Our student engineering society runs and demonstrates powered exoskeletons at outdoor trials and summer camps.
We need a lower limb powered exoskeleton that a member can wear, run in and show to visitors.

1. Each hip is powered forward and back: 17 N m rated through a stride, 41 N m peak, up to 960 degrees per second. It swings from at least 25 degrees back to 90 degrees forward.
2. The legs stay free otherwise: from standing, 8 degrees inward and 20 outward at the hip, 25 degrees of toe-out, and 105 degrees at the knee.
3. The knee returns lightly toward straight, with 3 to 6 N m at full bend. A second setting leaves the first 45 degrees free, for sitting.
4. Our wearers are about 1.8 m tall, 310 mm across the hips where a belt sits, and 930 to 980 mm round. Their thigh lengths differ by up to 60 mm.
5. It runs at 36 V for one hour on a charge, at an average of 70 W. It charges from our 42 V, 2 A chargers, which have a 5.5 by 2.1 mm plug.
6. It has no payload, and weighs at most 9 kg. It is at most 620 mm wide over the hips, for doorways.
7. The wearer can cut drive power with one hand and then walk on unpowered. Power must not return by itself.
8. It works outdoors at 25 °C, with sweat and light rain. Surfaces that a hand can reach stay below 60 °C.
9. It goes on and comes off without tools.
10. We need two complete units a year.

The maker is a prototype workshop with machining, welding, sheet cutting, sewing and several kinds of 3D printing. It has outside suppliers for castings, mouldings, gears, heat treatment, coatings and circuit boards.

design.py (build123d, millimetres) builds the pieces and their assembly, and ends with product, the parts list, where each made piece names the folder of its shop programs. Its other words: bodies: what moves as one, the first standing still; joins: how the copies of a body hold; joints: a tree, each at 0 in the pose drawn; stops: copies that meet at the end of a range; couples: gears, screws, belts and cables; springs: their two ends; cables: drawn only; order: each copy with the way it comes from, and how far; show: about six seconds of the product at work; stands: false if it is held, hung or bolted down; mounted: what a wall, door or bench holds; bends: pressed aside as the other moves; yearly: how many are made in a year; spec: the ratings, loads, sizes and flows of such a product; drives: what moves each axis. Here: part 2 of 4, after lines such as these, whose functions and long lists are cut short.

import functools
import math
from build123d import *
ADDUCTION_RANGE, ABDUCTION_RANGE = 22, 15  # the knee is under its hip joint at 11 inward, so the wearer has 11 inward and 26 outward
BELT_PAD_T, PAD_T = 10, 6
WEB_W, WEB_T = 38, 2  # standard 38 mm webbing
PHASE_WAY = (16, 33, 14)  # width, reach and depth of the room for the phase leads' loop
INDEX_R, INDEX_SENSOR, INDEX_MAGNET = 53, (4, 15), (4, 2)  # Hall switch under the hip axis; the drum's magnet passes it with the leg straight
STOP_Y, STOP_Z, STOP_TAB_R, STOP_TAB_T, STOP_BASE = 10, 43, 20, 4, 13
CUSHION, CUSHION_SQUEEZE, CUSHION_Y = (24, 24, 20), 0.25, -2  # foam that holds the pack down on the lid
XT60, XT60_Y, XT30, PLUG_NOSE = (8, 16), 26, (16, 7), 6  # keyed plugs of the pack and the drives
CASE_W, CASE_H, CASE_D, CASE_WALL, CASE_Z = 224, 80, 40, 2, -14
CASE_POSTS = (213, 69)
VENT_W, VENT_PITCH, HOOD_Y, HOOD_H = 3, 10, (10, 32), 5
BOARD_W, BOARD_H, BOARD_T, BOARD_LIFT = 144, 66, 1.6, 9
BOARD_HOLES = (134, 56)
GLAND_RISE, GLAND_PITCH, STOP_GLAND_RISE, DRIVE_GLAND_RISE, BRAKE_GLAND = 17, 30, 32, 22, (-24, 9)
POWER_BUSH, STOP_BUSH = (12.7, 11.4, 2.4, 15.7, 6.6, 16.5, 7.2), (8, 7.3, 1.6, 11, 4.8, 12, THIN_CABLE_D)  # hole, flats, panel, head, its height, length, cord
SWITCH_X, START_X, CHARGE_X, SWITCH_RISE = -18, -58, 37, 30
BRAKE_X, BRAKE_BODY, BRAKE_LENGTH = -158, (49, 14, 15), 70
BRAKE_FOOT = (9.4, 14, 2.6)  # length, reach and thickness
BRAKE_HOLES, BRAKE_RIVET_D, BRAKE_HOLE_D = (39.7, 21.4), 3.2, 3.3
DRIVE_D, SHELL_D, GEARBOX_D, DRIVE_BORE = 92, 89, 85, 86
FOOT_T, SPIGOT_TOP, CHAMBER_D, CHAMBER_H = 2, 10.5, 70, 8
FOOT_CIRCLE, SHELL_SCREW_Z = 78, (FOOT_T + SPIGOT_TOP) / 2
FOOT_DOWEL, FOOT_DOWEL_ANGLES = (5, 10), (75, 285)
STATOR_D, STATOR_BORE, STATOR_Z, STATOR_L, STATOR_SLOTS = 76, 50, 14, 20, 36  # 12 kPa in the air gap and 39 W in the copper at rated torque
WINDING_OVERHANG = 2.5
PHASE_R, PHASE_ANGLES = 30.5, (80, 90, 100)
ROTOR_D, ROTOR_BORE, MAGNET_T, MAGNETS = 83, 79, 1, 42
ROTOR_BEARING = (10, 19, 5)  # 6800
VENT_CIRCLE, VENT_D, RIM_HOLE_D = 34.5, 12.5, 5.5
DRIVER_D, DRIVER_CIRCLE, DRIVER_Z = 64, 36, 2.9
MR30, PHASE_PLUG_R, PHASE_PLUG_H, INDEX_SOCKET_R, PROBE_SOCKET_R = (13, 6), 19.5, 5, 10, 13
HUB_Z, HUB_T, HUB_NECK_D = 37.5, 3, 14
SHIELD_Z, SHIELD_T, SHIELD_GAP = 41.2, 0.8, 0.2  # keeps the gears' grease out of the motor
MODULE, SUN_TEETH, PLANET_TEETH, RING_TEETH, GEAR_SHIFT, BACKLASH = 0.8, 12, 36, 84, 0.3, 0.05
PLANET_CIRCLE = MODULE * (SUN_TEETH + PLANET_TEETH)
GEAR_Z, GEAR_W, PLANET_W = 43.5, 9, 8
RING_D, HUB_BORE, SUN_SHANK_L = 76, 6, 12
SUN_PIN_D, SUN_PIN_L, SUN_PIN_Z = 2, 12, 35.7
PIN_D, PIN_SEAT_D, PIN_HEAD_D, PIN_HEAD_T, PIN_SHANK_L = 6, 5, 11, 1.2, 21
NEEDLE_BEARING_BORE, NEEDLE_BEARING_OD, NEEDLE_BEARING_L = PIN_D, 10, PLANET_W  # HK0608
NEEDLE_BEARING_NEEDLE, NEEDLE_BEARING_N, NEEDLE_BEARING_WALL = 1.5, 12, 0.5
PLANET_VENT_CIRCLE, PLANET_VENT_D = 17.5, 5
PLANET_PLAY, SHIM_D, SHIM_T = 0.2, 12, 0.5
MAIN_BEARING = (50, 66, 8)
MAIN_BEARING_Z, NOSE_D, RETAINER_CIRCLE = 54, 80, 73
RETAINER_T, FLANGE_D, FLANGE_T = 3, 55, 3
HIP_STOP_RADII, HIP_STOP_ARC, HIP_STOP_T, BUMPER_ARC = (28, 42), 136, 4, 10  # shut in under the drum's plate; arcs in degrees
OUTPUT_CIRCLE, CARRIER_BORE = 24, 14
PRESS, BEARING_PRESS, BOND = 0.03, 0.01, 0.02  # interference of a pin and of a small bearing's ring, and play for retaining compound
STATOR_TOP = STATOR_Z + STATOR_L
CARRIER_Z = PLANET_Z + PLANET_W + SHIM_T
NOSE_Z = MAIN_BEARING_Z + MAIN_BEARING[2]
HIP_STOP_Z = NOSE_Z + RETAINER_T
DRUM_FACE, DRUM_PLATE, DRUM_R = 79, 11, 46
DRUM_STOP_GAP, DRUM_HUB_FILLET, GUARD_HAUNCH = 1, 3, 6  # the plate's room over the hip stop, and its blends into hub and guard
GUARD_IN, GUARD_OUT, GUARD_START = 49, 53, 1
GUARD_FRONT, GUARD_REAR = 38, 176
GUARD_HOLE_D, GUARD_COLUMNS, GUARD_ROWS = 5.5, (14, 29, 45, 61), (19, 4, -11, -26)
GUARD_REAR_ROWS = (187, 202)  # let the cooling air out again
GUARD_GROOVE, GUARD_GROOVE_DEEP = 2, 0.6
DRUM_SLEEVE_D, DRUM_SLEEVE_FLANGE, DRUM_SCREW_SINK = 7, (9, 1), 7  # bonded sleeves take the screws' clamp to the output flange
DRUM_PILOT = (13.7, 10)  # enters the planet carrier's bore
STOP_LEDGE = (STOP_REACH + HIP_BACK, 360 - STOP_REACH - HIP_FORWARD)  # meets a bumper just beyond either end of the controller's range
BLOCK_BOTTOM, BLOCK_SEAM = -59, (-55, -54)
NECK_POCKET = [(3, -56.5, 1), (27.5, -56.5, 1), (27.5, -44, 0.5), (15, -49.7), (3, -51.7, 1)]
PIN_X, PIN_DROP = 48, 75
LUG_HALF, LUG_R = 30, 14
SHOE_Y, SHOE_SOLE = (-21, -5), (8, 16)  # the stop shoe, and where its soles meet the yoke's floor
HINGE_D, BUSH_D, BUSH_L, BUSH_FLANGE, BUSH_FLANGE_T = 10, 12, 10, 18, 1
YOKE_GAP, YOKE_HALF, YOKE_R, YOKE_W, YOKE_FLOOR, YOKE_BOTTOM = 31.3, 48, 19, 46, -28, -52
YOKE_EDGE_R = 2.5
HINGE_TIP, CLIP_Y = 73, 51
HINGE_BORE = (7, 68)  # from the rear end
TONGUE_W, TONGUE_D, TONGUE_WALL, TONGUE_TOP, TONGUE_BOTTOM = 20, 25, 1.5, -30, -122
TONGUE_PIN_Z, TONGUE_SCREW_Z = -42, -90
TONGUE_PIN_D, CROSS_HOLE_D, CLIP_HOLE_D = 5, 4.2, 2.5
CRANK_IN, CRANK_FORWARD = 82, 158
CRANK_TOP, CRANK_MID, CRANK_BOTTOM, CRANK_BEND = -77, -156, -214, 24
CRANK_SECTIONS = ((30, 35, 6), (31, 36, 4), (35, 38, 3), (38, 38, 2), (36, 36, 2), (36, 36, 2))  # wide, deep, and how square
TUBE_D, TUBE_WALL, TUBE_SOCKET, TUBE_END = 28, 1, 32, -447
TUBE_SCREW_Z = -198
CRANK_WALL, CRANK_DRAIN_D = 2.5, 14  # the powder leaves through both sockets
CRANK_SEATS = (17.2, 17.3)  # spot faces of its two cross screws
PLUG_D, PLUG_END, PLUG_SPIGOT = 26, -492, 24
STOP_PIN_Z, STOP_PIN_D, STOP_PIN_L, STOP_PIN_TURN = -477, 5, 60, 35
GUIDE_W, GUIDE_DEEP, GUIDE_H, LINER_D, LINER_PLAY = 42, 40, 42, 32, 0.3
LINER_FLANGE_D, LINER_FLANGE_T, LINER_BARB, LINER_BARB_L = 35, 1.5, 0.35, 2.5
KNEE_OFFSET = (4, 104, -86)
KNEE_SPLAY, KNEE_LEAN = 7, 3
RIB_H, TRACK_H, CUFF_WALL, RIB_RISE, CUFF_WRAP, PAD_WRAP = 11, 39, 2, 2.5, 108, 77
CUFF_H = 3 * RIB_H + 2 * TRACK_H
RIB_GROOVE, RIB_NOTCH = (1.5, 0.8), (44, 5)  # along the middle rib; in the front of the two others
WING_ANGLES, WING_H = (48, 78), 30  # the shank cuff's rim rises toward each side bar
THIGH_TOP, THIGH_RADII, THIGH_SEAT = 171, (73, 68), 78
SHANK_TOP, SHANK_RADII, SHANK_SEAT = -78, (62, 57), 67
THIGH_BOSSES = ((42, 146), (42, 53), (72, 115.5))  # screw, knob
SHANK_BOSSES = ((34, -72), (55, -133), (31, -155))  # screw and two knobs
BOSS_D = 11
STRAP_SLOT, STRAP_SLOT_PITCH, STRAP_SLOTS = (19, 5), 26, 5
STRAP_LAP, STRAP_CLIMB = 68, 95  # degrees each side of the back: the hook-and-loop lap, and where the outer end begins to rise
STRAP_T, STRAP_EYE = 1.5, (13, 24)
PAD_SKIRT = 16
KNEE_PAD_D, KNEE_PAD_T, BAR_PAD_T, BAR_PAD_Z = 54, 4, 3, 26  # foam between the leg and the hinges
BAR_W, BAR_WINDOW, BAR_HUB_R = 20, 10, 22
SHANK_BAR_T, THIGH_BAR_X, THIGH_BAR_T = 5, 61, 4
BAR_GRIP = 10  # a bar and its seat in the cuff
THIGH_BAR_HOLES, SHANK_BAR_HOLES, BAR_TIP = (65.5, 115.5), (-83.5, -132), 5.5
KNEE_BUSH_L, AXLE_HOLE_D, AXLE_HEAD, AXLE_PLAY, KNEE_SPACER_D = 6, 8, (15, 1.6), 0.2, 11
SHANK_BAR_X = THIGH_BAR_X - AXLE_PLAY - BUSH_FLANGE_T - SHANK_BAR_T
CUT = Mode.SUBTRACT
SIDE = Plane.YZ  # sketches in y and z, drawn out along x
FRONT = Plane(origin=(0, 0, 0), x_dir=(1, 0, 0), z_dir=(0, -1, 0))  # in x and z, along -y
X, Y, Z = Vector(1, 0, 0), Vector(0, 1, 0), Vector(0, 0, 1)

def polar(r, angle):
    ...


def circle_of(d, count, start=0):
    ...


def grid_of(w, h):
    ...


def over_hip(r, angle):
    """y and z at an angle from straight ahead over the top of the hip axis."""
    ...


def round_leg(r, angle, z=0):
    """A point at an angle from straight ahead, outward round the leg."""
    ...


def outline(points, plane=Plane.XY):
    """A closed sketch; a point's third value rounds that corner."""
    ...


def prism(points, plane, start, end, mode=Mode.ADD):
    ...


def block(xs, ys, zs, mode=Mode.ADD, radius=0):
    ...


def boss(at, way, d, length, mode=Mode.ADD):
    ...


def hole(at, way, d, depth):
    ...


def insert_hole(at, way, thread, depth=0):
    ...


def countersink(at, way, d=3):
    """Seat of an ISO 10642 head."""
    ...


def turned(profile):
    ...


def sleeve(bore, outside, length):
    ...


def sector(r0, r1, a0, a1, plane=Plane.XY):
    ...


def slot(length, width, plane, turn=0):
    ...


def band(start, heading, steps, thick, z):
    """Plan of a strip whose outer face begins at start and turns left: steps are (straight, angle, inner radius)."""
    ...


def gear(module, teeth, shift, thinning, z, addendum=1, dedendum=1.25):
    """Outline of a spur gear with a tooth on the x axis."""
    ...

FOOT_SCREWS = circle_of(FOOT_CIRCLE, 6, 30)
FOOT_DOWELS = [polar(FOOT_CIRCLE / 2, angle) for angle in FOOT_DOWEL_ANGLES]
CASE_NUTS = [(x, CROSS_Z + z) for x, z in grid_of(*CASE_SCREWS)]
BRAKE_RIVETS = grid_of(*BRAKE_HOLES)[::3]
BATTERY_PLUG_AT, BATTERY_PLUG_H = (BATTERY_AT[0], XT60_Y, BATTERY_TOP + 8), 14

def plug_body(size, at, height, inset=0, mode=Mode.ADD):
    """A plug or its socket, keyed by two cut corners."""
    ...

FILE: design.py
def make_battery_plug():
    with BuildPart() as plug:
        plug_body(XT60, (0, 0, 0), BATTERY_PLUG_H)
        plug_body(XT60, (0, 0, 0), -PLUG_NOSE, 1 - PRESS / 2)
    return plug.part


def make_battery_cushion():  # at its free height
    with BuildPart() as cushion:
        block((-CUSHION[0] / 2, CUSHION[0] / 2), (-CUSHION[1] / 2, CUSHION[1] / 2), (0, CUSHION[2]), radius=2)
    return cushion.part


def make_stop_body():
    with BuildPart() as body:
        turned([(0, -13), (11, -13), (11, 0), (15, 0), *((r, STOP_BASE + z) for r, z in ((15, 0), (11, 0), (11, 8), (7.1, 8), (7.1, -3), (0, -3)))])
    return body.part


def make_stop_collar():
    return sleeve(22, 60, 1.5)


def make_stop_head():
    with BuildPart() as head:
        turned([(r, STOP_BASE + z, *edge) for r, z, *edge in ((0, 3), (7, 3), (7, 14), (19, 14, 1.5), (19, 20, 3), (9, 23), (0, 23))])
    return head.part


def make_stop_nut():
    return sleeve(22, 29, 6)


def make_stop_contacts():
    with BuildPart() as contacts:
        block((-15, 15), (-15, 15), (-22, -13), radius=3)
        for x in (-6.5, 6.5):
            block((x - 6, x + 6), (-15, 15), (-43, -22), radius=1)
            for y in (-8, 8):
                hole((x, y, -43), Z, 6, 3)
    return contacts.part


# ======== Controller box: x across the back, y up, z away from the frame

CASE_HOLES = [(-x, z - CASE_Z) for x, z in CASE_NUTS]
CASE_VENTS = [VENT_PITCH * k for k in range(-6, 3)]
# Each cable's way in: end of the box, place on it, and the bush that grips it
GLANDS = [(-1, -GLAND_PITCH / 2, DRIVE_GLAND_RISE, POWER_BUSH), (1, GLAND_PITCH / 2, GLAND_RISE, POWER_BUSH), (1, -GLAND_PITCH / 2, DRIVE_GLAND_RISE, POWER_BUSH),
          (1, GLAND_PITCH / 2, STOP_GLAND_RISE, STOP_BUSH), (1, *BRAKE_GLAND, STOP_BUSH)]
GLAND_PLANES = [Plane((end * CASE_W / 2, y, z), x_dir=Z, z_dir=end * X) for end, y, z, _ in GLANDS]


def make_controller_box():
    w, h, wall = CASE_W / 2, CASE_H / 2, CASE_WALL
    with BuildPart() as box:
        block((-w, w), (-h, h), (0, CASE_D), radius=6)
        block((wall - w, w - wall), (wall - h, h - wall), (wall, CASE_D), CUT, radius=6 - wall)
        for x, y in grid_of(*CASE_POSTS):
            boss((x, y, 1), Z, 9, CASE_D - 1)
            insert_hole((x, y, CASE_D), -Z, 3, 7)
        for x, y in grid_of(*BOARD_HOLES):
            boss((x, y, 1), Z, 8, BOARD_LIFT - 1)
            insert_hole((x, y, BOARD_LIFT), -Z, 3)
        for x, y in CASE_HOLES:
            hole((x, y, 0), Z, 4.5, wall)
        for plane, (*_, (d, flats, panel, *_)) in zip(GLAND_PLANES, GLANDS):
            with BuildSketch(plane):
                Circle(d / 2)
                Rectangle(d, flats, mode=Mode.INTERSECT)
            extrude(amount=-wall, mode=CUT)
            if panel < wall:  # the wall is thinned to what the bush takes
                hole(plane.offset(-panel).origin, -plane.z_dir, d + 3, wall)
        block((SWITCH_X - 9.6, SWITCH_X + 9.6), (h - wall, h), (SWITCH_RISE - 6.5, SWITCH_RISE + 6.5), CUT)
        hole((START_X, h, SWITCH_RISE), -Y, 7.2, wall)
        hole((CHARGE_X, -h, SWITCH_RISE), Y, 8.2, wall)
        for x in CASE_VENTS:  # underneath
            block((x - VENT_W / 2, x + VENT_W / 2), (-h, wall - h), (14, 34), CUT)
    return box.part


def make_controller_lid():
    with BuildPart() as lid:
        with BuildSketch():
            RectangleRounded(CASE_W, CASE_H, 6)
            with GridLocations(*CASE_POSTS, 2, 2):
                Circle(2, mode=CUT)  # wide, for two printed pieces
        extrude(amount=CASE_WALL)
        # warm air leaves under a hood whose mouths face down, so that rain and sweat stay out
        block((CASE_VENTS[0] - VENT_PITCH / 2, CASE_VENTS[-1] + VENT_PITCH / 2), HOOD_Y, (CASE_WALL, CASE_WALL + HOOD_H))
        for x in CASE_VENTS:
            block((x - VENT_W, x + VENT_W), (HOOD_Y[0], HOOD_Y[1] - CASE_WALL), (CASE_WALL, CASE_WALL + VENT_W), CUT)
            block((x - VENT_W, x + VENT_W), (HOOD_Y[1] - CASE_WALL - 2 * VENT_W, HOOD_Y[1] - CASE_WALL), (0, CASE_WALL), CUT)
    return lid.part


def make_controller_board():
    with BuildPart() as board:
        with BuildSketch():
            Rectangle(BOARD_W, BOARD_H)
            with GridLocations(*BOARD_HOLES, 2, 2):
                Circle(1.6, mode=CUT)
        extrude(amount=BOARD_T)
    return board.part


def make_brake_resistor():
    (length, width, height), (foot_l, reach, foot_t) = BRAKE_BODY, BRAKE_FOOT
    with BuildPart() as resistor:
        prism([(-width / 2, 0), (width / 2, 0), (width / 2, height, 3), (-width / 2, height, 3)], SIDE, -length / 2, length / 2)
        for y in (-2.6, 0, 2.6):  # fins
            block((-length, length), (y - 0.6, y + 0.6), (height - 1.5, height), CUT)
        for way, at in zip((-1, 1), BRAKE_RIVETS):
            block((way * (length / 2 - foot_l), way * length / 2), (0, way * reach), (0, foot_t))
            hole((*at, 0), Z, BRAKE_HOLE_D, foot_t)
        boss((-BRAKE_LENGTH / 2, 0, height / 2), X, 2, BRAKE_LENGTH)  # its two tags, sleeved once the leads are soldered on
    return resistor.part


def strain_relief_bush(d, flats, panel, head, head_t, length, cord):
    tail, corner = length - head_t, cord / 2 - 0.01
    hanging, standing = (Align.CENTER, Align.CENTER, Align.MAX), (Align.CENTER, Align.CENTER, Align.MIN)
    with BuildPart() as bush:
        Cylinder(d / 2 - 0.1, panel + 0.1, align=hanging)
        with Locations((0, 0, -tail)):
            Cone(d / 2 - 0.9, d / 2 + 0.5, tail - panel - 0.1, align=standing)  # snaps behind the wall
        Box(2 * d, flats - 0.2, 2 * length, mode=Mode.INTERSECT)
        with BuildSketch():
            Circle(head / 2)
            Rectangle(head, flats + 2.4, mode=Mode.INTERSECT)
        extrude(amount=head_t)
        fillet(bush.faces().sort_by(Axis.Z)[-1].edges(), 0.8)
        for y, z, run in ((0, -tail, length), (0.5, -tail, 0.4 * tail), (-0.5, -0.35 * tail, 0.4 * tail), (0.5, 0.4 * head_t, 0.4 * tail)):  # ridges stay between these, and grip the cord
            with BuildSketch(Plane((0, y, z))):
                RectangleRounded(cord, cord, corner)
            extrude(amount=run, mode=CUT)
        block((-d, d), (-0.15, 0.15), (-tail, 0), CUT)  # split between the halves
        block((-head, 0), (-0.15, 0.15), (0, head_t), CUT)
    return bush.part


def make_power_cable_bush():
    return strain_relief_bush(*POWER_BUSH)


def make_stop_cable_bush():
    return strain_relief_bush(*STOP_BUSH)


def make_brake_cable_bush():
    return strain_relief_bush(*STOP_BUSH)


def make_main_switch():
    with BuildPart() as switch:
        block((-10.5, 10.5), (-7.5, 7.5), (0, 2))
        block((-9.5, 9.5), (-6.35, 6.35), (-11, 0))
        prism([(-8.3, 2), (8.3, 2), (8.3, 5), (-8.3, 3)], FRONT, -5, 5)
        for way in (-1, 1):
            block((way * 3.1, way * 3.9), (-2.4, 2.4), (-17, -11))
            block((way * 7.9, way * 9.5), (-3, 3), (-10, -1), CUT)
            prism([(way * x, z) for x, z in ((8.8, -10.5), (9.5, -10.5), (9.5, -7), (10, -CASE_WALL), (8.8, -CASE_WALL))], FRONT, -2.5, 2.5)  # snap arm
    return switch.part


def make_start_button():
    with BuildPart() as button:
        turned([(0, -14), (4.75, -14), (4.75, -CASE_WALL), (3.5, -CASE_WALL), (3.5, 3), (2, 3), (2, 8), (0, 8)])
        for x in (-2, 2):
            block((x - 1, x + 1), (-0.3, 0.3), (-19, -14))
    return button.part


def make_charging_socket():
    with BuildPart() as socket:
        turned([(0, -13), (3.25, -13), (3.25, -8), (4, -8), (4, 0), (5, 0), (5, 2), (2.8, 2), (2.8, -8), (0, -8)])
    return socket.part


# ======== Hip drive: outer-rotor motor and 8:1 planetary stage

SHELL_SCREWS = range(0, 360, 60)
RING_SCREWS = range(30, 360, 120)
RING_SCREW_Z, RING_DIMPLE = GEAR_Z + GEAR_W / 2, 1.5
PLANET_PINS = circle_of(PLANET_CIRCLE, 3)
FLANGE_SCREWS = circle_of(PLANET_CIRCLE, 3, 60)
OUTPUT_SCREWS = circle_of(OUTPUT_CIRCLE, 6, 30)
RETAINER_SCREWS = circle_of(RETAINER_CIRCLE, 6, -60)
HIP_STOP_SCREWS = RETAINER_SCREWS[:3]
DRIVER_SCREWS = circle_of(DRIVER_CIRCLE, 4, 45)
CARRIER_VENTS, PLANET_VENTS = circle_of(VENT_CIRCLE, 4), circle_of(PLANET_VENT_CIRCLE, 6)
RIM_HOLES, FOOT_DOWEL_SEAT_D = [polar(FOOT_CIRCLE / 2, a) for a in range(15, 360, 30) if a not in FOOT_DOWEL_ANGLES], FOOT_DOWEL[0] - PRESS
PHASE_HOLE_D, DRIVER_THREAD, SHELL_THREAD, RETAINER_THREAD, DIMPLE_D = 3.2, 7, 9, 6.5, 4.2
PHASE_LEADS = [polar(PHASE_R, angle) for angle in PHASE_ANGLES]
SEAT_R, JOURNAL_R = (ROTOR_BEARING[1] + BOND) / 2, (ROTOR_BEARING[0] + BEARING_PRESS) / 2
MAIN_SEAT_R, MAIN_JOURNAL_R = MAIN_BEARING[1] / 2 - BEARING_PRESS, MAIN_BEARING[0] / 2 + BEARING_PRESS
CUP_SEAT_D = NEEDLE_BEARING_OD - BEARING_PRESS
SHOULDER_R = 6.3  # bears on a 6800's inner ring only
HOLDER_L, HOLDER_HEAD, MAGNET_POCKET = 6, 4, (6.1, 2.5)
SPACER_BORE, SPACER_L = ROTOR_BEARING[0] + 0.1, STATOR_TOP - SPIGOT_TOP - 2 * ROTOR_BEARING[2]  # on the hub, between the two inner rings

SHIELD_TOP, PIN_JOURNAL_L = SHIELD_Z + SHIELD_T, SHIM_T + PLANET_W + PLANET_PLAY

# Half sections, (radius, z)
STATOR_CARRIER = [
    (CHAMBER_D / 2, 0), (DRIVE_D / 2, 0), (DRIVE_D / 2, FOOT_T), (DRIVE_BORE / 2 - 0.02, FOOT_T), (DRIVE_BORE / 2 - 0.02, SPIGOT_TOP - 0.5), (DRIVE_BORE / 2 - 0.5, SPIGOT_TOP),
    (STATOR_BORE / 2 + 1.5, SPIGOT_TOP), (STATOR_BORE / 2 + 1.5, STATOR_Z), (STATOR_BORE / 2 - 0.02, STATOR_Z), (STATOR_BORE / 2 - 0.02, STATOR_TOP - 0.5), (STATOR_BORE / 2 - 0.5, STATOR_TOP),
    (SEAT_R + 0.4, STATOR_TOP), (SEAT_R, STATOR_TOP - 0.4), (SEAT_R, SPIGOT_TOP), (8, SPIGOT_TOP), (8, CHAMBER_H), (CHAMBER_D / 2, CHAMBER_H)]
ROTOR_HUB = [
    (0, SPIGOT_TOP + 0.2), (JOURNAL_R - 0.4, SPIGOT_TOP + 0.2), (JOURNAL_R, SPIGOT_TOP + 0.6), (JOURNAL_R, STATOR_TOP), (SHOULDER_R, STATOR_TOP), (SHOULDER_R, HUB_Z),
    (ROTOR_BORE / 2 - 0.4, HUB_Z), (ROTOR_BORE / 2 - 0.02, HUB_Z + 0.4), (ROTOR_BORE / 2 - 0.02, HUB_Z + HUB_T - 1), (ROTOR_D / 2, HUB_Z + HUB_T - 1), (ROTOR_D / 2, HUB_Z + HUB_T),
    (HUB_NECK_D / 2, HUB_Z + HUB_T), (HUB_NECK_D / 2, GEAR_Z), (0, GEAR_Z)]
GEAR_HOUSING = [
    (DRIVE_BORE / 2 + 0.5, FOOT_T), (DRIVE_D / 2, FOOT_T), (DRIVE_D / 2, SPIGOT_TOP), (SHELL_D / 2, SPIGOT_TOP + 1), (SHELL_D / 2, GEAR_Z + 1.5), (SHELL_D / 2 - 0.5, GEAR_Z + 2),
    (GEARBOX_D / 2, GEAR_Z + 2), (GEARBOX_D / 2, GEAR_Z + GEAR_W), (NOSE_D / 2, GEAR_Z + GEAR_W + 2), (NOSE_D / 2, NOSE_Z - 0.5), (NOSE_D / 2 - 0.5, NOSE_Z),
    (MAIN_SEAT_R + 0.4, NOSE_Z), (MAIN_SEAT_R, NOSE_Z - 0.4), (MAIN_SEAT_R, MAIN_BEARING_Z), (31, MAIN_BEARING_Z), (31, GEAR_Z + GEAR_W),
    (RING_D / 2, GEAR_Z + GEAR_W), (RING_D / 2, SHIELD_TOP + 0.5), (RING_D / 2 + 0.5, SHIELD_TOP), (DRIVE_BORE / 2, SHIELD_TOP), (DRIVE_BORE / 2, FOOT_T + 0.5)]
PLANET_CARRIER = [
    (CARRIER_BORE / 2, CARRIER_Z), (FLANGE_D / 2 - 0.5, CARRIER_Z), (FLANGE_D / 2 - 0.5, MAIN_BEARING_Z), (MAIN_JOURNAL_R, MAIN_BEARING_Z), (MAIN_JOURNAL_R, NOSE_Z - 0.4),
    (MAIN_JOURNAL_R - 0.4, NOSE_Z), (CARRIER_BORE / 2, NOSE_Z)]
MAGNET_HOLDER = [
    (0, -HOLDER_HEAD), (SHOULDER_R, -HOLDER_HEAD), (SHOULDER_R, 0), (HUB_BORE / 2 - BOND, 0), (HUB_BORE / 2 - BOND, HOLDER_L - 0.4), (HUB_BORE / 2 - 0.4, HOLDER_L), (0, HOLDER_L)]
BEARING_SPACER = [(SPACER_BORE / 2, 0), (SHOULDER_R, 0), (SHOULDER_R, SPACER_L), (SPACER_BORE / 2, SPACER_L)]
RING_BLANK = [(0, 0), (RING_D / 2 - BOND, 0), (RING_D / 2 - BOND, GEAR_W - 0.5), (RING_D / 2 - 0.5, GEAR_W), (0, GEAR_W)]
# The sun's shank slides in, is turned until its cross pin enters, and is bonded
SUN_SHANK = [(0, -SUN_SHANK_L), (HUB_BORE / 2 - 0.4, -SUN_SHANK_L), ((HUB_BORE - BOND) / 2, 0.4 - SUN_SHANK_L), ((HUB_BORE - BOND) / 2, 0), (0, 0)]
# Pressed home on its shoulder, a planet pin's head leaves the planet its end play
PLANET_PIN = [
    (0, PIN_SHANK_L), (PIN_SEAT_D / 2 - 0.5, PIN_SHANK_L), ((PIN_SEAT_D + PRESS) / 2, PIN_SHANK_L - 0.5), ((PIN_SEAT_D + PRESS) / 2, 0), (PIN_D / 2, 0),
    (PIN_D / 2, -PIN_JOURNAL_L), (PIN_HEAD_D / 2, -PIN_JOURNAL_L), (PIN_HEAD_D / 2, -PIN_JOURNAL_L - PIN_HEAD_T), (0, -PIN_JOURNAL_L - PIN_HEAD_T)]
RING_TOOTH = dict(module=MODULE, teeth=RING_TEETH, shift=-GEAR_SHIFT, thinning=-BACKLASH, addendum=1.25, dedendum=0.9)


def radial(angle, r, z):
    """A point on the drive's skin, and the way inward."""
    return (*polar(r, angle), z), Vector(*polar(-1, angle))


def make_stator_carrier():
    with BuildPart() as carrier:
        turned(STATOR_CARRIER)
        for x, y in FOOT_SCREWS:
            hole((x, y, 0), Z, 4, SPIGOT_TOP)
        for x, y in CARRIER_VENTS:
            hole((x, y, CHAMBER_H), Z, VENT_D, STATOR_TOP)
        for x, y in RIM_HOLES:
            hole((x, y, 0), Z, RIM_HOLE_D, SPIGOT_TOP)
        for x, y in FOOT_DOWELS:
            hole((x, y, 0), Z, FOOT_DOWEL_SEAT_D, SPIGOT_TOP)
        for x, y in PHASE_LEADS:
            hole((x, y, CHAMBER_H), Z, PHASE_HOLE_D, SPIGOT_TOP - CHAMBER_H)
        for x, y in DRIVER_SCREWS:
            hole((x, y, CHAMBER_H), Z, 2.5, DRIVER_THREAD)
        for angle in SHELL_SCREWS:
            hole(*radial(angle, DRIVE_BORE / 2, SHELL_SCREW_Z), 3, SHELL_THREAD)
    return carrier.part


def make_gear_housing():
    with BuildPart() as housing:
        turned(GEAR_HOUSING)
        for angle in SHELL_SCREWS:
            hole(*radial(angle, DRIVE_D / 2, SHELL_SCREW_Z), 3.4, 4)
            countersink(*radial(angle, DRIVE_D / 2, SHELL_SCREW_Z))
        for angle in RING_SCREWS:
            hole(*radial(angle, GEARBOX_D / 2, RING_SCREW_Z), 4, 5)
        for x, y in RETAINER_SCREWS:
            hole((x, y, NOSE_Z), -Z, 3, RETAINER_THREAD)
    return housing.part


def make_rotor_hub():
    with BuildPart() as hub:
        turned(ROTOR_HUB)
        hole((0, 0, 0), Z, HUB_BORE, GEAR_Z)
        hole((-SHOULDER_R, 0, SUN_PIN_Z), X, SUN_PIN_D, 2 * SHOULDER_R)
    return hub.part


def make_bearing_spacer():
    with BuildPart() as spacer:
        turned(BEARING_SPACER)
    return spacer.part


def make_magnet_holder():
    with BuildPart() as holder:
        turned(MAGNET_HOLDER)
        hole((0, 0, -HOLDER_HEAD), Z, *MAGNET_POCKET)
    return holder.part


def make_sun_gear():
    with BuildPart() as sun:
        extrude(gear(MODULE, SUN_TEETH, GEAR_SHIFT, BACKLASH, 0), GEAR_W, dir=Z)
        turned(SUN_SHANK)
        hole((-HUB_BORE, 0, SUN_PIN_Z - GEAR_Z), X, SUN_PIN_D, 2 * HUB_BORE)
    return sun.part

def make_planet_gear():
    with BuildPart() as planet:
        extrude(gear(MODULE, PLANET_TEETH, -GEAR_SHIFT, BACKLASH, 0), PLANET_W, dir=Z)
        hole((0, 0, 0), Z, CUP_SEAT_D, PLANET_W)
        for x, y in PLANET_VENTS:
            hole((x, y, 0), Z, PLANET_VENT_D, PLANET_W)
    return planet.part


def make_needle_bearing_cup():
    with BuildPart() as cup:
        Cylinder(NEEDLE_BEARING_OD / 2, NEEDLE_BEARING_L)
        fillet(cup.edges().filter_by(GeomType.CIRCLE), 0.8 * NEEDLE_BEARING_WALL)  # drawn and rolled over
        Cylinder(NEEDLE_BEARING_OD / 2 - NEEDLE_BEARING_WALL, NEEDLE_BEARING_L - 2 * NEEDLE_BEARING_WALL, mode=Mode.SUBTRACT)
        Cylinder(NEEDLE_BEARING_BORE / 2 + 0.2 * NEEDLE_BEARING_NEEDLE, NEEDLE_BEARING_L, mode=Mode.SUBTRACT)  # the lips keep the cage in
    return Pos(0, 0, NEEDLE_BEARING_L / 2) * cup.part


def make_needle_bearing_needles():
    middle, room = (NEEDLE_BEARING_BORE + NEEDLE_BEARING_NEEDLE) / 2, NEEDLE_BEARING_L - 2 * NEEDLE_BEARING_WALL
    with BuildPart() as needles:
        Cylinder(middle + 0.25 * NEEDLE_BEARING_NEEDLE, room - 0.2)  # the cage
        Cylinder(middle - 0.2 * NEEDLE_BEARING_NEEDLE, room, mode=Mode.SUBTRACT)
        with PolarLocations(middle, NEEDLE_BEARING_N):
            Cylinder(NEEDLE_BEARING_NEEDLE / 2 - 0.01, room - 0.4 * NEEDLE_BEARING_NEEDLE - 0.6)
    return Pos(0, 0, NEEDLE_BEARING_L / 2) * needles.part


def make_ring_gear():
    with BuildPart() as ring:
        turned(RING_BLANK)
        extrude(gear(z=0, **RING_TOOTH).rotate(Axis.Z, 180 / RING_TEETH), GEAR_W, dir=Z, mode=CUT)
        for angle in RING_SCREWS:
            hole(*radial(angle, RING_D / 2 + 1, GEAR_W / 2), DIMPLE_D, RING_DIMPLE + 1)
    return ring.part


def make_planet_carrier():
    with BuildPart() as carrier:
        turned(PLANET_CARRIER)
        for places, d in ((PLANET_PINS, PIN_SEAT_D), (FLANGE_SCREWS, 3), (OUTPUT_SCREWS, 4)):
            for x, y in places:
                hole((x, y, CARRIER_Z), Z, d, NOSE_Z)
    return carrier.part


def disc(d, thick, *patterns):
    with BuildPart() as part:
        with BuildSketch():
            Circle(d / 2)
            for places, size in patterns:
                with Locations(*places):
                    Circle(size / 2, mode=CUT)
        extrude(amount=thick)
    return part.part


def make_planet_pin():
    return lathe_piece(PLANET_PIN)


def make_grease_shield():
    return disc(DRIVE_BORE - 0.2, SHIELD_T, ([(0, 0)], HUB_NECK_D + 2 * SHIELD_GAP))


def make_bearing_retainer():
    plain = disc(NOSE_D + 2, RETAINER_T, ([(0, 0)], 62), (RETAINER_SCREWS, 3.4))
    with BuildPart() as retainer:
        add(plain)
        for x, y in RETAINER_SCREWS:
            countersink((x, y, RETAINER_T), -Z)
    return retainer.part


def make_hip_stop():
    with BuildPart() as stop:
        extrude(sector(*HIP_STOP_RADII, -HIP_STOP_ARC / 2, HIP_STOP_ARC / 2), HIP_STOP_T, dir=Z)
        for x, y in HIP_STOP_SCREWS:
            hole((x, y, 0), Z, 3.4, HIP_STOP_T)
            countersink((x, y, HIP_STOP_T), -Z)
    return stop.part


def make_hip_bumper():
    with BuildPart() as bumper:
        extrude(sector(*HIP_STOP_RADII, -BUMPER_ARC / 2, BUMPER_ARC / 2), HIP_STOP_T, dir=Z)
    return bumper.part


def make_output_flange():
    plain = disc(FLANGE_D, FLANGE_T, ([(0, 0)], CARRIER_BORE + 0.2), (PLANET_PINS, PIN_SEAT_D + 0.2), (OUTPUT_SCREWS, 4.5), (FLANGE_SCREWS, 3.4))
    with BuildPart() as flange:
        add(plain)
        for x, y in FLANGE_SCREWS:
            countersink((x, y, FLANGE_T), -Z)
    return flange.part


def make_stator():
    yoke, shoe = STATOR_BORE / 2 + 3.5, STATOR_D / 2 - 1
    with BuildPart() as stator:
        with BuildSketch():
            Circle(STATOR_D / 2)
            Circle(STATOR_BORE / 2, mode=CUT)
            with PolarLocations(STATOR_D / 2 - 4, STATOR_SLOTS, 180 / STATOR_SLOTS):
                Rectangle(10, 1, mode=CUT)
        extrude(amount=STATOR_L)
        with BuildSketch(Plane.XY.offset(-WINDING_OVERHANG)):  # a coil on each tooth
            with PolarLocations((yoke + shoe) / 2, STATOR_SLOTS):
                Rectangle(shoe - yoke - 1, 4)
        extrude(amount=STATOR_L + 2 * WINDING_OVERHANG)
    return stator.part


def make_rotor():
    with BuildPart() as rotor:
        with BuildSketch():
            Circle(ROTOR_D / 2)
            Circle(ROTOR_BORE / 2, mode=CUT)
        extrude(amount=HUB_Z + HUB_T - 1 - STATOR_Z)
        with BuildSketch():
            with PolarLocations(ROTOR_BORE / 2 - MAGNET_T / 2 + 0.1, MAGNETS):
                Rectangle(MAGNET_T + 0.2, 4.8)
        extrude(amount=STATOR_L)
    return rotor.part


def make_motor_driver():
    with BuildPart() as driver:
        boss((0, 0, 0), Z, DRIVER_D, BOARD_T)
        block((-2.5, 2.5), (-2.2, 2.2), (BOARD_T, BOARD_T + 1))  # encoder chip
        for x, y in circle_of(52, 6):  # MOSFETs
            block((x - 3, x + 3), (y - 2.5, y + 2.5), (BOARD_T, BOARD_T + 1))
        for x in (-24, 24):  # capacitors
            for y in (-8, 0, 8):
                boss((x, y, 0), -Z, 6.3, 4.5)
        block((-PHASE_WAY[0] / 2, PHASE_WAY[0] / 2), (PHASE_R - 3, DRIVER_D), (0, BOARD_T), CUT)  # the phase leads pass here
        plug_body(MR30, (0, PHASE_PLUG_R, 0), -PHASE_PLUG_H)
        plug_body(MR30, (0, PHASE_PLUG_R, -PHASE_PLUG_H), PHASE_PLUG_H - 1, 1, CUT)
        for y in (-INDEX_SOCKET_R, INDEX_SOCKET_R):  # sockets for the index switch and the winding's thermistor
            block((-4, 4), (y - 2, y + 2), (-4, 0))
        block((PROBE_SOCKET_R - 2, PROBE_SOCKET_R + 2), (-3, 3), (-4, 0))  # and for the case's
        plug_body(XT30, (0, 0, 0), -7)
        plug_body(XT30, (0, 0, -7), PLUG_NOSE, 1, CUT)
        for x, y in DRIVER_SCREWS:
            boss((x, y, BOARD_T), Z, 5, CHAMBER_H - DRIVER_Z - BOARD_T)
            hole((x, y, 0), Z, 2.7, CHAMBER_H)
    return driver.part


def make_drive_plug():
    with BuildPart() as plug:
        plug_body(XT30, (0, 0, 0), -21)
        plug_body(XT30, (0, 0, 0), PLUG_NOSE, 1 - PRESS / 2)
    return plug.part


def make_phase_plug():
    with BuildPart() as plug:
        plug_body(MR30, (0, 0, 0), -PHASE_PLUG_H)
        plug_body(MR30, (0, 0, 0), PHASE_PLUG_H - 1, 1 - PRESS / 2)
    return plug.part


def main_bearing_ring(bore, outside, lip=0):
    d, big, width = MAIN_BEARING
    with BuildPart() as ring:
        with BuildSketch(Plane.XZ):
            with Locations(((bore + outside) / 4, width / 2)):
                Rectangle((outside - bore) / 2, width)
            chamfer(vertices(), 0.3)
            with Locations(((d + big) / 4, width / 2)):
                Circle(2.08, mode=CUT)
            if lip:  # a rubber seal on each face
                with Locations(((bore + lip) / 4 + 0.1, width / 2)), GridLocations(0, width - 1.4, 1, 2):
                    Rectangle((bore - lip) / 2 + 0.1, 0.6)
        revolve(axis=Axis.Z)
    return ring.part


def make_output_bearing_outer_ring():
    return main_bearing_ring(60.4, MAIN_BEARING[1], lip=55.6)


def make_output_bearing_inner_ring():
    return main_bearing_ring(MAIN_BEARING[0], 55.6)


def make_output_bearing_balls():
    d, big, width = MAIN_BEARING
    with BuildPart() as balls:
        turned([((d + big) / 4 + r, width / 2 + z) for r, z in ((-0.7, -0.8), (0.7, -0.8), (0.7, 2.4), (-0.7, 2.4))])
        with Locations((0, 0, width / 2)), PolarLocations((d + big) / 4, 26):
            Sphere(2)
    return balls.part


# ======== Drum, abduction hinge, crank and thigh tube

DRUM_SEAT = NOSE_Z + FLANGE_T
DRUM_PIN_HOLES, DRUM_PIN_HOLE = [(DRUM_SEAT, -y, z) for y, z in PLANET_PINS], (PIN_SEAT_D - 0.05, 9)  # tight on the planet pins
DRUM_SLEEVE_L = DRUM_FACE - DRUM_SCREW_SINK - DRUM_SEAT
# At 2.5 N m the six screws clamp with 19 kN, metal on metal, and friction alone carries 45 N m
DRUM_SLEEVE = [(2.2, 0), (DRUM_SLEEVE_D / 2, 0), *((d / 2, DRUM_SLEEVE_L - DRUM_SLEEVE_FLANGE[1]) for d in (DRUM_SLEEVE_D, DRUM_SLEEVE_FLANGE[0])),
               (DRUM_SLEEVE_FLANGE[0] / 2, DRUM_SLEEVE_L), (2.2, DRUM_SLEEVE_L)]


def shoe(angle):
    """One half of the stop shoe, from the pin; the yoke's floor lies on its sole at this angle."""
    return [*(tuple(Vector(along, YOKE_FLOOR).rotate(Axis.Z, angle))[:2] for along in SHOE_SOLE), (LUG_R - 1, 0)]


@functools.cache
def make_left_drum():
    inner, hub, hub_d = DRUM_FACE - DRUM_PLATE, DRUM_SEAT, FLANGE_D - 3
    web = HIP_STOP_Z + HIP_STOP_T + DRUM_STOP_GAP
    root = lambda r: drum.edges().filter_by(GeomType.CIRCLE).filter_by(lambda e: abs(e.radius - r) < 0.01).group_by(Axis.X)[-1]
    neck = lambda k: [(k - 44, -25), (44 - k, -25), (LUG_HALF - k, -50), (LUG_HALF - k, BLOCK_BOTTOM + k), (k - LUG_HALF, BLOCK_BOTTOM + k), (k - LUG_HALF, -50)]
    with BuildPart() as drum:
        extrude(sector(1, GUARD_OUT, 180 - GUARD_FRONT, 540 - GUARD_REAR, SIDE.offset(GUARD_START)), DRUM_FACE - GUARD_START, dir=X)
        prism(neck(0), SIDE, GUARD_START + 5, DRUM_FACE)
        for way in (-1, 1):  # pockets in the neck
            prism([(way * y, *rest) for y, *rest in NECK_POCKET], SIDE, 0, inner - 2, CUT)
        hole((0, 0, 0), X, 2 * GUARD_IN, inner)
        chamfer(root(GUARD_IN), GUARD_HAUNCH)
        boss((inner, 0, 0), X, 2 * DRUM_R, DRUM_PLATE)
        chamfer(drum.faces().sort_by(Axis.X)[-1].outer_wire().edges().filter_by(lambda e: e.length > 12), 1.2)
        hole((inner, 0, 0), X, 2 * DRUM_R - 7, web - inner)
        boss((hub, 0, 0), X, hub_d, DRUM_FACE - hub - 1)
        fillet(root(hub_d / 2), DRUM_HUB_FILLET)
        ledge = hub + 0.6
        extrude(sector(FLANGE_D / 2 - 2, DRUM_R - 3, 180 - STOP_LEDGE[1], 180 - STOP_LEDGE[0], SIDE.offset(ledge)), DRUM_FACE - ledge - 2, dir=X)
        boss((GUARD_START, 0, -INDEX_R), X, 2 * (INDEX_R - GUARD_IN) - 0.4, 6)
        hole((GUARD_START, 0, -INDEX_R), X, INDEX_MAGNET[0] + 0.1, INDEX_MAGNET[1])
        for angle in GUARD_ROWS + GUARD_REAR_ROWS:
            along = Plane((0, *over_hip(GUARD_OUT - GUARD_GROOVE_DEEP, angle)), x_dir=X, z_dir=(0, *over_hip(1, angle)))
            prism([(x, way * GUARD_GROOVE / 2) for x, way in ((GUARD_COLUMNS[0], -1), (inner, -1), (inner, 1), (GUARD_COLUMNS[0], 1))], along, 0, 2, CUT)
            for x in GUARD_COLUMNS:
                hole((x, *over_hip(DRUM_R, angle)), (0, *over_hip(1, angle)), GUARD_HOLE_D, 12)
        for y, z in OUTPUT_SCREWS:
            hole((hub, y, z), X, DRUM_SLEEVE_D + 0.2, DRUM_FACE)
            hole((DRUM_FACE, y, z), -X, DRUM_SLEEVE_FLANGE[0] + 0.3, DRUM_SCREW_SINK + DRUM_SLEEVE_FLANGE[1])
        boss((hub, 0, 0), -X, *DRUM_PILOT)
        chamfer(drum.faces().sort_by_distance((hub - DRUM_PILOT[1], 0, 0))[0].edges(), 1)
        block((DRUM_FACE - GUARD_GROOVE_DEEP, DRUM_FACE), (-LUG_HALF, LUG_HALF), BLOCK_SEAM, CUT)
        for at in DRUM_PIN_HOLES:
            hole(at, X, *DRUM_PIN_HOLE)
        top = BLOCK_BOTTOM + 1
        prism([(PIN_X - 11, top), (PIN_X - 11, -PIN_DROP), (PIN_X + 11, -PIN_DROP), (PIN_X + 11, top)], FRONT, -LUG_HALF, LUG_HALF)
        boss((PIN_X, -LUG_HALF, -PIN_DROP), Y, 2 * LUG_R, 2 * LUG_HALF)
        prism([(PIN_X + way * x, z - PIN_DROP) for way, angle in ((1, ABDUCTION_RANGE), (-1, ADDUCTION_RANGE)) for x, z in shoe(angle)[::way]], FRONT, -SHOE_Y[1], -SHOE_Y[0])
        hole((PIN_X, -LUG_HALF, -PIN_DROP), Y, BUSH_D, 2 * LUG_HALF)
    return drum.part


def make_right_drum():
    return mirror(make_left_drum(), Plane.YZ)


def make_drum_sleeve():
    return lathe_piece(DRUM_SLEEVE)


def make_yoke():
    half, slip = YOKE_W / 2, 0.15
    with BuildPart() as yoke:
        with BuildSketch(FRONT):
            Circle(YOKE_R)
            with Locations((0, (YOKE_FLOOR + YOKE_BOTTOM) / 2)):
                RectangleRounded(YOKE_W, YOKE_FLOOR - YOKE_BOTTOM, 3)
            make_hull()
        extrude(amount=YOKE_HALF, both=True)
        fillet(yoke.faces().filter_by(Axis.Y).edges(), YOKE_EDGE_R)
        prism([(-YOKE_GAP, YOKE_R), (-YOKE_GAP, YOKE_FLOOR, 3), (YOKE_GAP, YOKE_FLOOR, 3), (YOKE_GAP, YOKE_R)], SIDE, -half, half, CUT)
        for way in (-1, 1):
            prism([(way * YOKE_HALF, YOKE_BOTTOM + 13), (way * YOKE_HALF, YOKE_BOTTOM), (way * (YOKE_HALF - 11), YOKE_BOTTOM)], SIDE, -half, half, CUT)
            pocket = [(-SHOE_Y[0], YOKE_BOTTOM), (33, YOKE_BOTTOM), (YOKE_HALF - 4, YOKE_BOTTOM + 14), (YOKE_HALF - 4, -14, 3), (YOKE_GAP + 4, -14, 3), (YOKE_GAP + 4, YOKE_FLOOR - 4, 3), (-SHOE_Y[0], YOKE_FLOOR - 4, 3)]
            prism([(way * y, *rest) for y, *rest in pocket], SIDE, 6 - half, half - 6, CUT)  # pockets underneath
        hole((0, -YOKE_HALF, 0), Y, HINGE_D, 2 * YOKE_HALF)
        chamfer(yoke.edges().filter_by(GeomType.CIRCLE).filter_by(lambda e: abs(e.radius - HINGE_D / 2) < 0.01), 0.6)
        block((-TONGUE_W / 2 - slip, TONGUE_W / 2 + slip), (-TONGUE_D / 2 - slip, TONGUE_D / 2 + slip), (YOKE_BOTTOM, TONGUE_TOP), CUT)
        hole((-half, 0, TONGUE_PIN_Z), X, TONGUE_PIN_D, YOKE_W - 3)
    return yoke.part


HINGE_THREAD = YOKE_HALF - 1  # the thread begins just inside the front cheek
HINGE_PIN = [(0, -CLIP_Y - 6), (HINGE_D / 2 - 1, -CLIP_Y - 6), (HINGE_D / 2 - 0.03, -CLIP_Y - 5), (HINGE_D / 2 - 0.03, HINGE_THREAD), (HINGE_D / 2, HINGE_THREAD),
             (HINGE_D / 2, HINGE_TIP - 1.2), (HINGE_D / 2 - 1.2, HINGE_TIP), (0, HINGE_TIP)]


def make_hinge_pin():
    with BuildPart() as pin:
        turned(HINGE_PIN)
        hole((0, 0, HINGE_PIN[0][1]), Z, *HINGE_BORE)
        hole((-HINGE_D, 0, -CLIP_Y), X, CLIP_HOLE_D, 2 * HINGE_D)
    return pin.part


def flanged_bush(length):
    end = BUSH_FLANGE_T - length
    return lathe_piece([(HINGE_D / 2, BUSH_FLANGE_T), (BUSH_FLANGE / 2, BUSH_FLANGE_T), (BUSH_FLANGE / 2, 0), (BUSH_D / 2, 0), (BUSH_D / 2, end + 0.8), (BUSH_D / 2 - 0.3, end), (HINGE_D / 2, end)])


def make_hinge_bush():
    return flanged_bush(BUSH_L)


def make_knee_bush():
    return flanged_bush(KNEE_BUSH_L)


def make_r_clip():
    wire, length = 2, 41
    grip, loop, bend, y = (HINGE_D + wire) / 2 + 0.05, 2.4 * wire, 2 * wire, 3.2 * wire
    x = math.sqrt((grip + bend) ** 2 - y ** 2)
    back = -x - math.sqrt((bend + loop) ** 2 - (y - loop) ** 2)
    f, g, tip = loop / (loop + bend), grip / (grip + bend), length + back - loop - wire / 2
    with BuildPart() as clip:
        with BuildLine() as path:
            Line((tip, 0), (back, 0))
            a = TangentArc((back, 0), (back + f * (-x - back), loop + f * (y - loop)), tangent=(-1, 0))
            b = TangentArc(a @ 1, (-g * x, g * y), tangent=a % 1)
            c = TangentArc(b @ 1, (g * x, g * y), tangent=b % 1)
            TangentArc(c @ 1, (x + 0.77 * bend, y - 0.64 * bend), tangent=c % 1)
        with BuildSketch(Plane((tip, 0, 0), z_dir=-X)):
            Circle(wire / 2)
        sweep(path=path.line)
    return clip.part


def make_tongue():
    with BuildPart() as tongue:
        with BuildSketch(Plane.XY.offset(TONGUE_BOTTOM)):
            Rectangle(TONGUE_W, TONGUE_D)
            Rectangle(TONGUE_W - 2 * TONGUE_WALL, TONGUE_D - 2 * TONGUE_WALL, mode=CUT)
        extrude(amount=TONGUE_TOP - TONGUE_BOTTOM)
        hole((-TONGUE_W, 0, TONGUE_PIN_Z), X, TONGUE_PIN_D, 2 * TONGUE_W)
        hole((0, -TONGUE_D, TONGUE_SCREW_Z), Y, CROSS_HOLE_D, 2 * TONGUE_D)
    return tongue.part


CRANK_REACH, TUBE_TOP = math.hypot(CRANK_IN, CRANK_FORWARD), CRANK_BOTTOM + TUBE_SOCKET
CRANK_TURN = math.degrees(math.atan2(-CRANK_FORWARD, -CRANK_IN))  # the crank is drawn with its bends in the x-z plane
CRANK_ACROSS, CRANK_BACK = (axis.rotate(Axis.Z, -CRANK_TURN) for axis in (X, Y))


def crank_spine():
    with BuildLine(FRONT) as spine:
        FilletPolyline((0, CRANK_TOP), (0, CRANK_MID), (CRANK_REACH, CRANK_MID), (CRANK_REACH, CRANK_BOTTOM), radius=CRANK_BEND)
    return spine.wire()


def crank_skin(first, last, wall=0):
    """Squarish at the top and round from the middle on, through a section at each end of a straight."""
    stations = [(0, CRANK_TOP, 0), (0, CRANK_MID + CRANK_BEND, 0), (CRANK_BEND, CRANK_MID, 90),
                (CRANK_REACH - CRANK_BEND, CRANK_MID, 90), (CRANK_REACH, CRANK_MID - CRANK_BEND, 0), (CRANK_REACH, CRANK_BOTTOM, 0)]
    sections = []
    for (along, z, tilt), (wide, deep, fullness) in list(zip(stations, CRANK_SECTIONS))[first:last + 1]:
        u, v = (axis.rotate(Axis.Y, -tilt) for axis in (CRANK_ACROSS * (wide / 2 - wall), CRANK_BACK * (deep / 2 - wall)))
        points = [Vector(along, 0, z) + (u * c + v * s) / (abs(c) ** fullness + abs(s) ** fullness) ** (1 / fullness) for c, s in circle_of(2, 32)]
        sections.append(Wire([Edge.make_spline(points, periodic=True, parameters=list(range(33)))]))
    return Solid.sweep_multi(sections, Wire(crank_spine().order_edges()[first:last]))


@functools.cache
def make_left_crank():
    slip, skin, hollow = 0.15, crank_skin(0, 5), crank_skin(1, 4, CRANK_WALL)
    screws = ((Vector(0, 0, TONGUE_SCREW_Z), CRANK_BACK), (Vector(CRANK_REACH, 0, TUBE_SCREW_Z), CRANK_ACROSS))
    with BuildPart() as crank:
        add(skin)
        add(hollow, mode=CUT)
        hole((0, 0, TONGUE_BOTTOM + 1), -Z, CRANK_DRAIN_D, TONGUE_BOTTOM - CRANK_MID - CRANK_BEND + 2)
        hole((CRANK_REACH, 0, TUBE_TOP - 1), Z, CRANK_DRAIN_D, 6)
        prism([grid_of(TONGUE_W + 2 * slip, TONGUE_D + 2 * slip)[k] for k in (0, 1, 3, 2)], Plane((0, 0, 0), x_dir=CRANK_ACROSS), TONGUE_BOTTOM, CRANK_TOP + 1, CUT)
        hole((CRANK_REACH, 0, CRANK_BOTTOM - 1), Z, TUBE_D + 2 * slip, TUBE_SOCKET + 1)
        for (at, along), seat in zip(screws, CRANK_SEATS):
            hole(at - along * 30, along, 4.4, 60)
            for way in (-along, along):  # spot faces
                hole(at + way * seat, way, 8.6, 5)
    return crank.part


def make_right_crank():
    return mirror(make_left_crank(), Plane.YZ)


def make_thigh_tube():
    with BuildPart() as tube:
        with BuildSketch(Plane.XY.offset(TUBE_END)):
            Circle(TUBE_D / 2)
            Circle(TUBE_D / 2 - TUBE_WALL, mode=CUT)
        extrude(amount=TUBE_TOP - TUBE_END)
        hole((-TUBE_D, 0, TUBE_SCREW_Z), X, CROSS_HOLE_D, 2 * TUBE_D)
    return tube.part


def make_tube_plug():
    spigot, top = TUBE_D / 2 - TUBE_WALL - 0.25, TUBE_END + PLUG_SPIGOT
    with BuildPart() as plug:
        turned([(8, PLUG_END), (PLUG_D / 2, PLUG_END, 2), (PLUG_D / 2, TUBE_END - 5), (TUBE_D / 2 - 0.1, TUBE_END - 3), (TUBE_D / 2 - 0.1, TUBE_END),
                (spigot, TUBE_END), (spigot, top - 1), (spigot - 1, top), (10, top), (10, STOP_PIN_Z + 10), (8, STOP_PIN_Z + 8)])
        hole((-PLUG_D, 0, STOP_PIN_Z), X, STOP_PIN_D, 2 * PLUG_D)
    return plug.part


# ======== Knee brace

KNEE_IN_GUIDE = Pos(*KNEE_OFFSET) * Rot(0, -KNEE_SPLAY, 0) * Rot(-KNEE_LEAN, 0, 0)
LINER_SEAT_R = (LINER_D - LINER_PLAY) / 2
GUIDE_LINER = [
    (TUBE_D / 2 + LINER_PLAY / 2, -GUIDE_H / 2), (LINER_D / 2 - 0.5, -GUIDE_H / 2), (LINER_D / 2 + LINER_BARB, LINER_BARB_L - 0.5 - GUIDE_H / 2),
    (LINER_D / 2 + LINER_BARB, LINER_BARB_L - GUIDE_H / 2), (LINER_SEAT_R, LINER_BARB_L - GUIDE_H / 2), (LINER_SEAT_R, GUIDE_H / 2 - LINER_FLANGE_T),
    (LINER_FLANGE_D / 2, GUIDE_H / 2 - LINER_FLANGE_T), (LINER_FLANGE_D / 2, GUIDE_H / 2), (TUBE_D / 2 + 0.7, GUIDE_H / 2), (TUBE_D / 2 + LINER_PLAY / 2, GUIDE_H / 2 - 0.6)]
THIGH_SPOT, SHANK_SPOT = THIGH_BAR_X + BAR_GRIP, SHANK_BAR_X + BAR_GRIP  # where the bars' screws bear


def tracks(top):
    """Heights of the middles of a cuff's two strap tracks."""
    return top - RIB_H - TRACK_H / 2, top - 2 * RIB_H - 1.5 * TRACK_H


def rib_notch(r, z, way):
    """What the notch takes from the front of a rib that stands on the radius r, from the edge at z."""
    half, deep = RIB_NOTCH[0] / 2, RIB_NOTCH[1]
    with BuildPart() as notch:
        prism([(-half, z - way), (half, z - way), (half - deep, z + way * deep), (deep - half, z + way * deep)], FRONT, 0, r + 2 * RIB_RISE)
        hole((0, 0, z - deep), Z, 2 * r + 1, 2 * deep)
    return notch.part


def cuff_wing(r, top):
    foot, peak = (round_leg(r, angle).Y for angle in WING_ANGLES)
    with BuildPart() as wing:
        extrude(sector(r - 1.5, r + 0.5, -90, 0, Plane.XY.offset(top - 2)), WING_H + 3, dir=Z)
        prism([(foot, top - 1), (peak, top - 1), (peak, top + WING_H, 2), (peak - 6, top + WING_H, 3)], SIDE, 0, r + 1, Mode.INTERSECT)
    return wing.part


def cuff(top, radii, seat, bosses, bar_x, bar_t, bar_holes, wings=()):
    upper, lower = radii
    z = [top - h for h in (0, RIB_H, RIB_H + TRACK_H, 2 * RIB_H + TRACK_H, CUFF_H - RIB_H, CUFF_H)]
    groove = [(upper + RIB_RISE - deep * RIB_GROOVE[1], (z[2] + z[3] + way * RIB_GROOVE[0]) / 2) for deep, way in ((0, 1), (1, 1), (1, -1), (0, -1))]
    section = [(upper - CUFF_WALL, z[0]), (upper + RIB_RISE, z[0], 1.5), (upper + RIB_RISE, z[1]), (upper, z[1]), (upper, z[2]), (upper + RIB_RISE, z[2]), *groove,
               (upper + RIB_RISE, z[3]), (lower, z[3]), (lower, z[4]), (lower + RIB_RISE, z[4]), (lower + RIB_RISE, z[5], 1.5), (lower - CUFF_WALL, z[5]),
               (lower - CUFF_WALL, z[3] + 2), (upper - CUFF_WALL, z[2])]
    face, low, high = bar_x + bar_t, min(bar_holes) - BAR_TIP, max(bar_holes) + BAR_TIP
    notches = [rib_notch(upper, z[1], 1), rib_notch(lower, z[4], -1)]
    with BuildPart() as part:
        revolve(outline(section, Plane((0, 0, 0), x_dir=round_leg(1, -CUFF_WRAP), z_dir=round_leg(1, -CUFF_WRAP).cross(Z))), Axis.Z, 2 * CUFF_WRAP)
        for notch in notches:
            add(notch, mode=CUT)
        for wing in wings:
            add(wing)
        for angle, height in bosses:
            r = (upper if height > z[3] else lower) - CUFF_WALL + 0.3
            if not z[5] < height < z[0]:  # an ear beyond the rim
                ear = sorted((height, min(max(height, z[5] + 2), z[0] - 2)))
                extrude(sector(r, r + 4, angle - 96, angle - 84, Plane.XY.offset(ear[0])), ear[1] - ear[0], dir=Z)
            boss(round_leg(r, angle, height), round_leg(1, angle), BOSS_D, seat - r)
            hole(round_leg(seat, angle, height), -round_leg(1, angle), 5, seat - r + 6)
        for side in (1, -1):  # seats for the side bars
            for height in bar_holes:
                block((side * face, side * (bar_x + BAR_GRIP)), (-7, 7), (max(height - 4, z[5] + 1), height + 3.5))
            block((side * bar_x - side * 4, side * face), (-BAR_W / 2 - 0.3, BAR_W / 2 + 0.3), (low - 0.3, high + 0.3), CUT)
            for height in bar_holes:
                hole((side * face, 0, height), side * X, 4.5, 20)
                hole((side * (bar_x + BAR_GRIP), 0, height), side * X, 8, 20)
    return part.part


@functools.cache
def make_left_thigh_cuff():
    return cuff(THIGH_TOP, THIGH_RADII, THIGH_SEAT, THIGH_BOSSES, THIGH_BAR_X, THIGH_BAR_T, THIGH_BAR_HOLES)


def make_right_thigh_cuff():
    return mirror(make_left_thigh_cuff(), Plane.YZ)


@functools.cache
def make_left_shank_cuff():
    wing = cuff_wing(SHANK_RADII[0], SHANK_TOP)
    return cuff(SHANK_TOP, SHANK_RADII, SHANK_SEAT, SHANK_BOSSES, SHANK_BAR_X, SHANK_BAR_T, SHANK_BAR_HOLES, (wing, mirror(wing, Plane.YZ)))


def make_right_shank_cuff():
    return mirror(make_left_shank_cuff(), Plane.YZ)


# Radius of each strap's track, and the angle of the boss that stands through it
CUFF_STRAPS = {"upper_thigh": (THIGH_RADII[0], THIGH_BOSSES[0][0]), "lower_thigh": (THIGH_RADII[1], None),
               "upper_shank": (SHANK_RADII[0], None), "lower_shank": (SHANK_RADII[1], SHANK_BOSSES[2][0])}
# Outer radius and height of each pad
CUFF_PADS = {"upper_thigh": (THIGH_RADII[0] - CUFF_WALL, RIB_H + TRACK_H), "lower_thigh": (THIGH_RADII[1] - CUFF_WALL, RIB_H + TRACK_H + PAD_SKIRT),
             "upper_shank": (SHANK_RADII[0] - CUFF_WALL, RIB_H + TRACK_H + PAD_SKIRT), "lower_shank": (SHANK_RADII[1] - CUFF_WALL, RIB_H + TRACK_H + PAD_SKIRT)}


def strap_steps(r):
    """Round the leg from the back; the outer end climbs onto its own beginning, for a hook-and-loop lap of 135 to 175."""
    over, knuckle, land = r + STRAP_T + 0.2, r - 25, 2
    ramp = math.sqrt(land ** 2 + (over - knuckle) ** 2 - (r - knuckle) ** 2)
    turn = math.degrees(math.atan2(ramp, r - knuckle) + math.atan2(land, over - knuckle))
    return [(0, 360 + STRAP_LAP - STRAP_CLIMB, r), (ramp, turn, knuckle), (land, STRAP_CLIMB - turn + STRAP_LAP, over)]


def strap_slots(r):
    return [math.degrees((0.4 - k) * STRAP_SLOT_PITCH / r) for k in range(STRAP_SLOTS)]


def cuff_strap(r, eye):
    facing = lambda angle: Plane(round_leg(r - 3, angle), x_dir=round_leg(1, angle + 90), z_dir=round_leg(1, angle))
    with BuildPart() as strap:
        extrude(band(polar(r + STRAP_T, 90 - STRAP_LAP), 180 - STRAP_LAP, strap_steps(r), STRAP_T, -WEB_W / 2), WEB_W, dir=Z)
        for angle in strap_slots(r):
            extrude(slot(*STRAP_SLOT, facing(angle)), 8, mode=CUT)
        if eye:
            extrude(slot(STRAP_EYE[1], STRAP_EYE[0], facing(eye), 90), 8, mode=CUT)
    return strap.part


def cuff_pad(r, height):
    with BuildPart() as pad:
        extrude(sector(r - PAD_T, r, -90 - PAD_WRAP, PAD_WRAP - 90), height, dir=Z)
    return pad.part


def make_upper_thigh_strap():
    return cuff_strap(*CUFF_STRAPS["upper_thigh"])


def make_lower_thigh_strap():
    return cuff_strap(*CUFF_STRAPS["lower_thigh"])

def make_upper_shank_strap():
    return cuff_strap(*CUFF_STRAPS["upper_shank"])


def make_lower_shank_strap():
    return cuff_strap(*CUFF_STRAPS["lower_shank"])


def make_upper_thigh_pad():
    return cuff_pad(*CUFF_PADS["upper_thigh"])


def make_lower_thigh_pad():
    return cuff_pad(*CUFF_PADS["lower_thigh"])


def make_upper_shank_pad():
    return cuff_pad(*CUFF_PADS["upper_shank"])


def make_lower_shank_pad():
    return cuff_pad(*CUFF_PADS["lower_shank"])


def make_knee_pad():
    """Covers a shank bar and the hinge; the axle's head lies sunk in its hole."""
    end = BAR_TIP - SHANK_BAR_HOLES[1]
    with BuildPart() as pad:
        with BuildSketch():
            Circle(KNEE_PAD_D / 2)
            with Locations((0, -end / 2)):
                RectangleRounded(BAR_W, end, 3)
            Circle(AXLE_HEAD[0] / 2 + 1, mode=CUT)
        extrude(amount=KNEE_PAD_T)
    return pad.part


def make_thigh_bar_pad():
    with BuildPart() as pad:
        block((-BAR_W / 2, BAR_W / 2), (BAR_PAD_Z, THIGH_BAR_HOLES[1] + BAR_TIP), (0, BAR_PAD_T), radius=3)
    return pad.part


def bar_plan(holes, windows):
    """A side bar in its own plane: x back, y up, the knee's axis in the origin."""
    way, end = math.copysign(1, holes[0]), abs(holes[1]) + BAR_TIP
    with BuildSketch() as plan:
        Circle(BAR_HUB_R)
        with Locations((0, way * end / 2)):
            RectangleRounded(BAR_W, end, 3)
        fillet([v for v in plan.vertices() if abs(math.hypot(v.X, v.Y) - BAR_HUB_R) < 0.01 and abs(abs(v.X) - BAR_W / 2) < 0.01], 20)
        for low, high in windows:
            with Locations((0, (low + high) / 2)):
                SlotOverall(high - low, BAR_WINDOW, rotation=90, mode=CUT)
    return plan.sketch
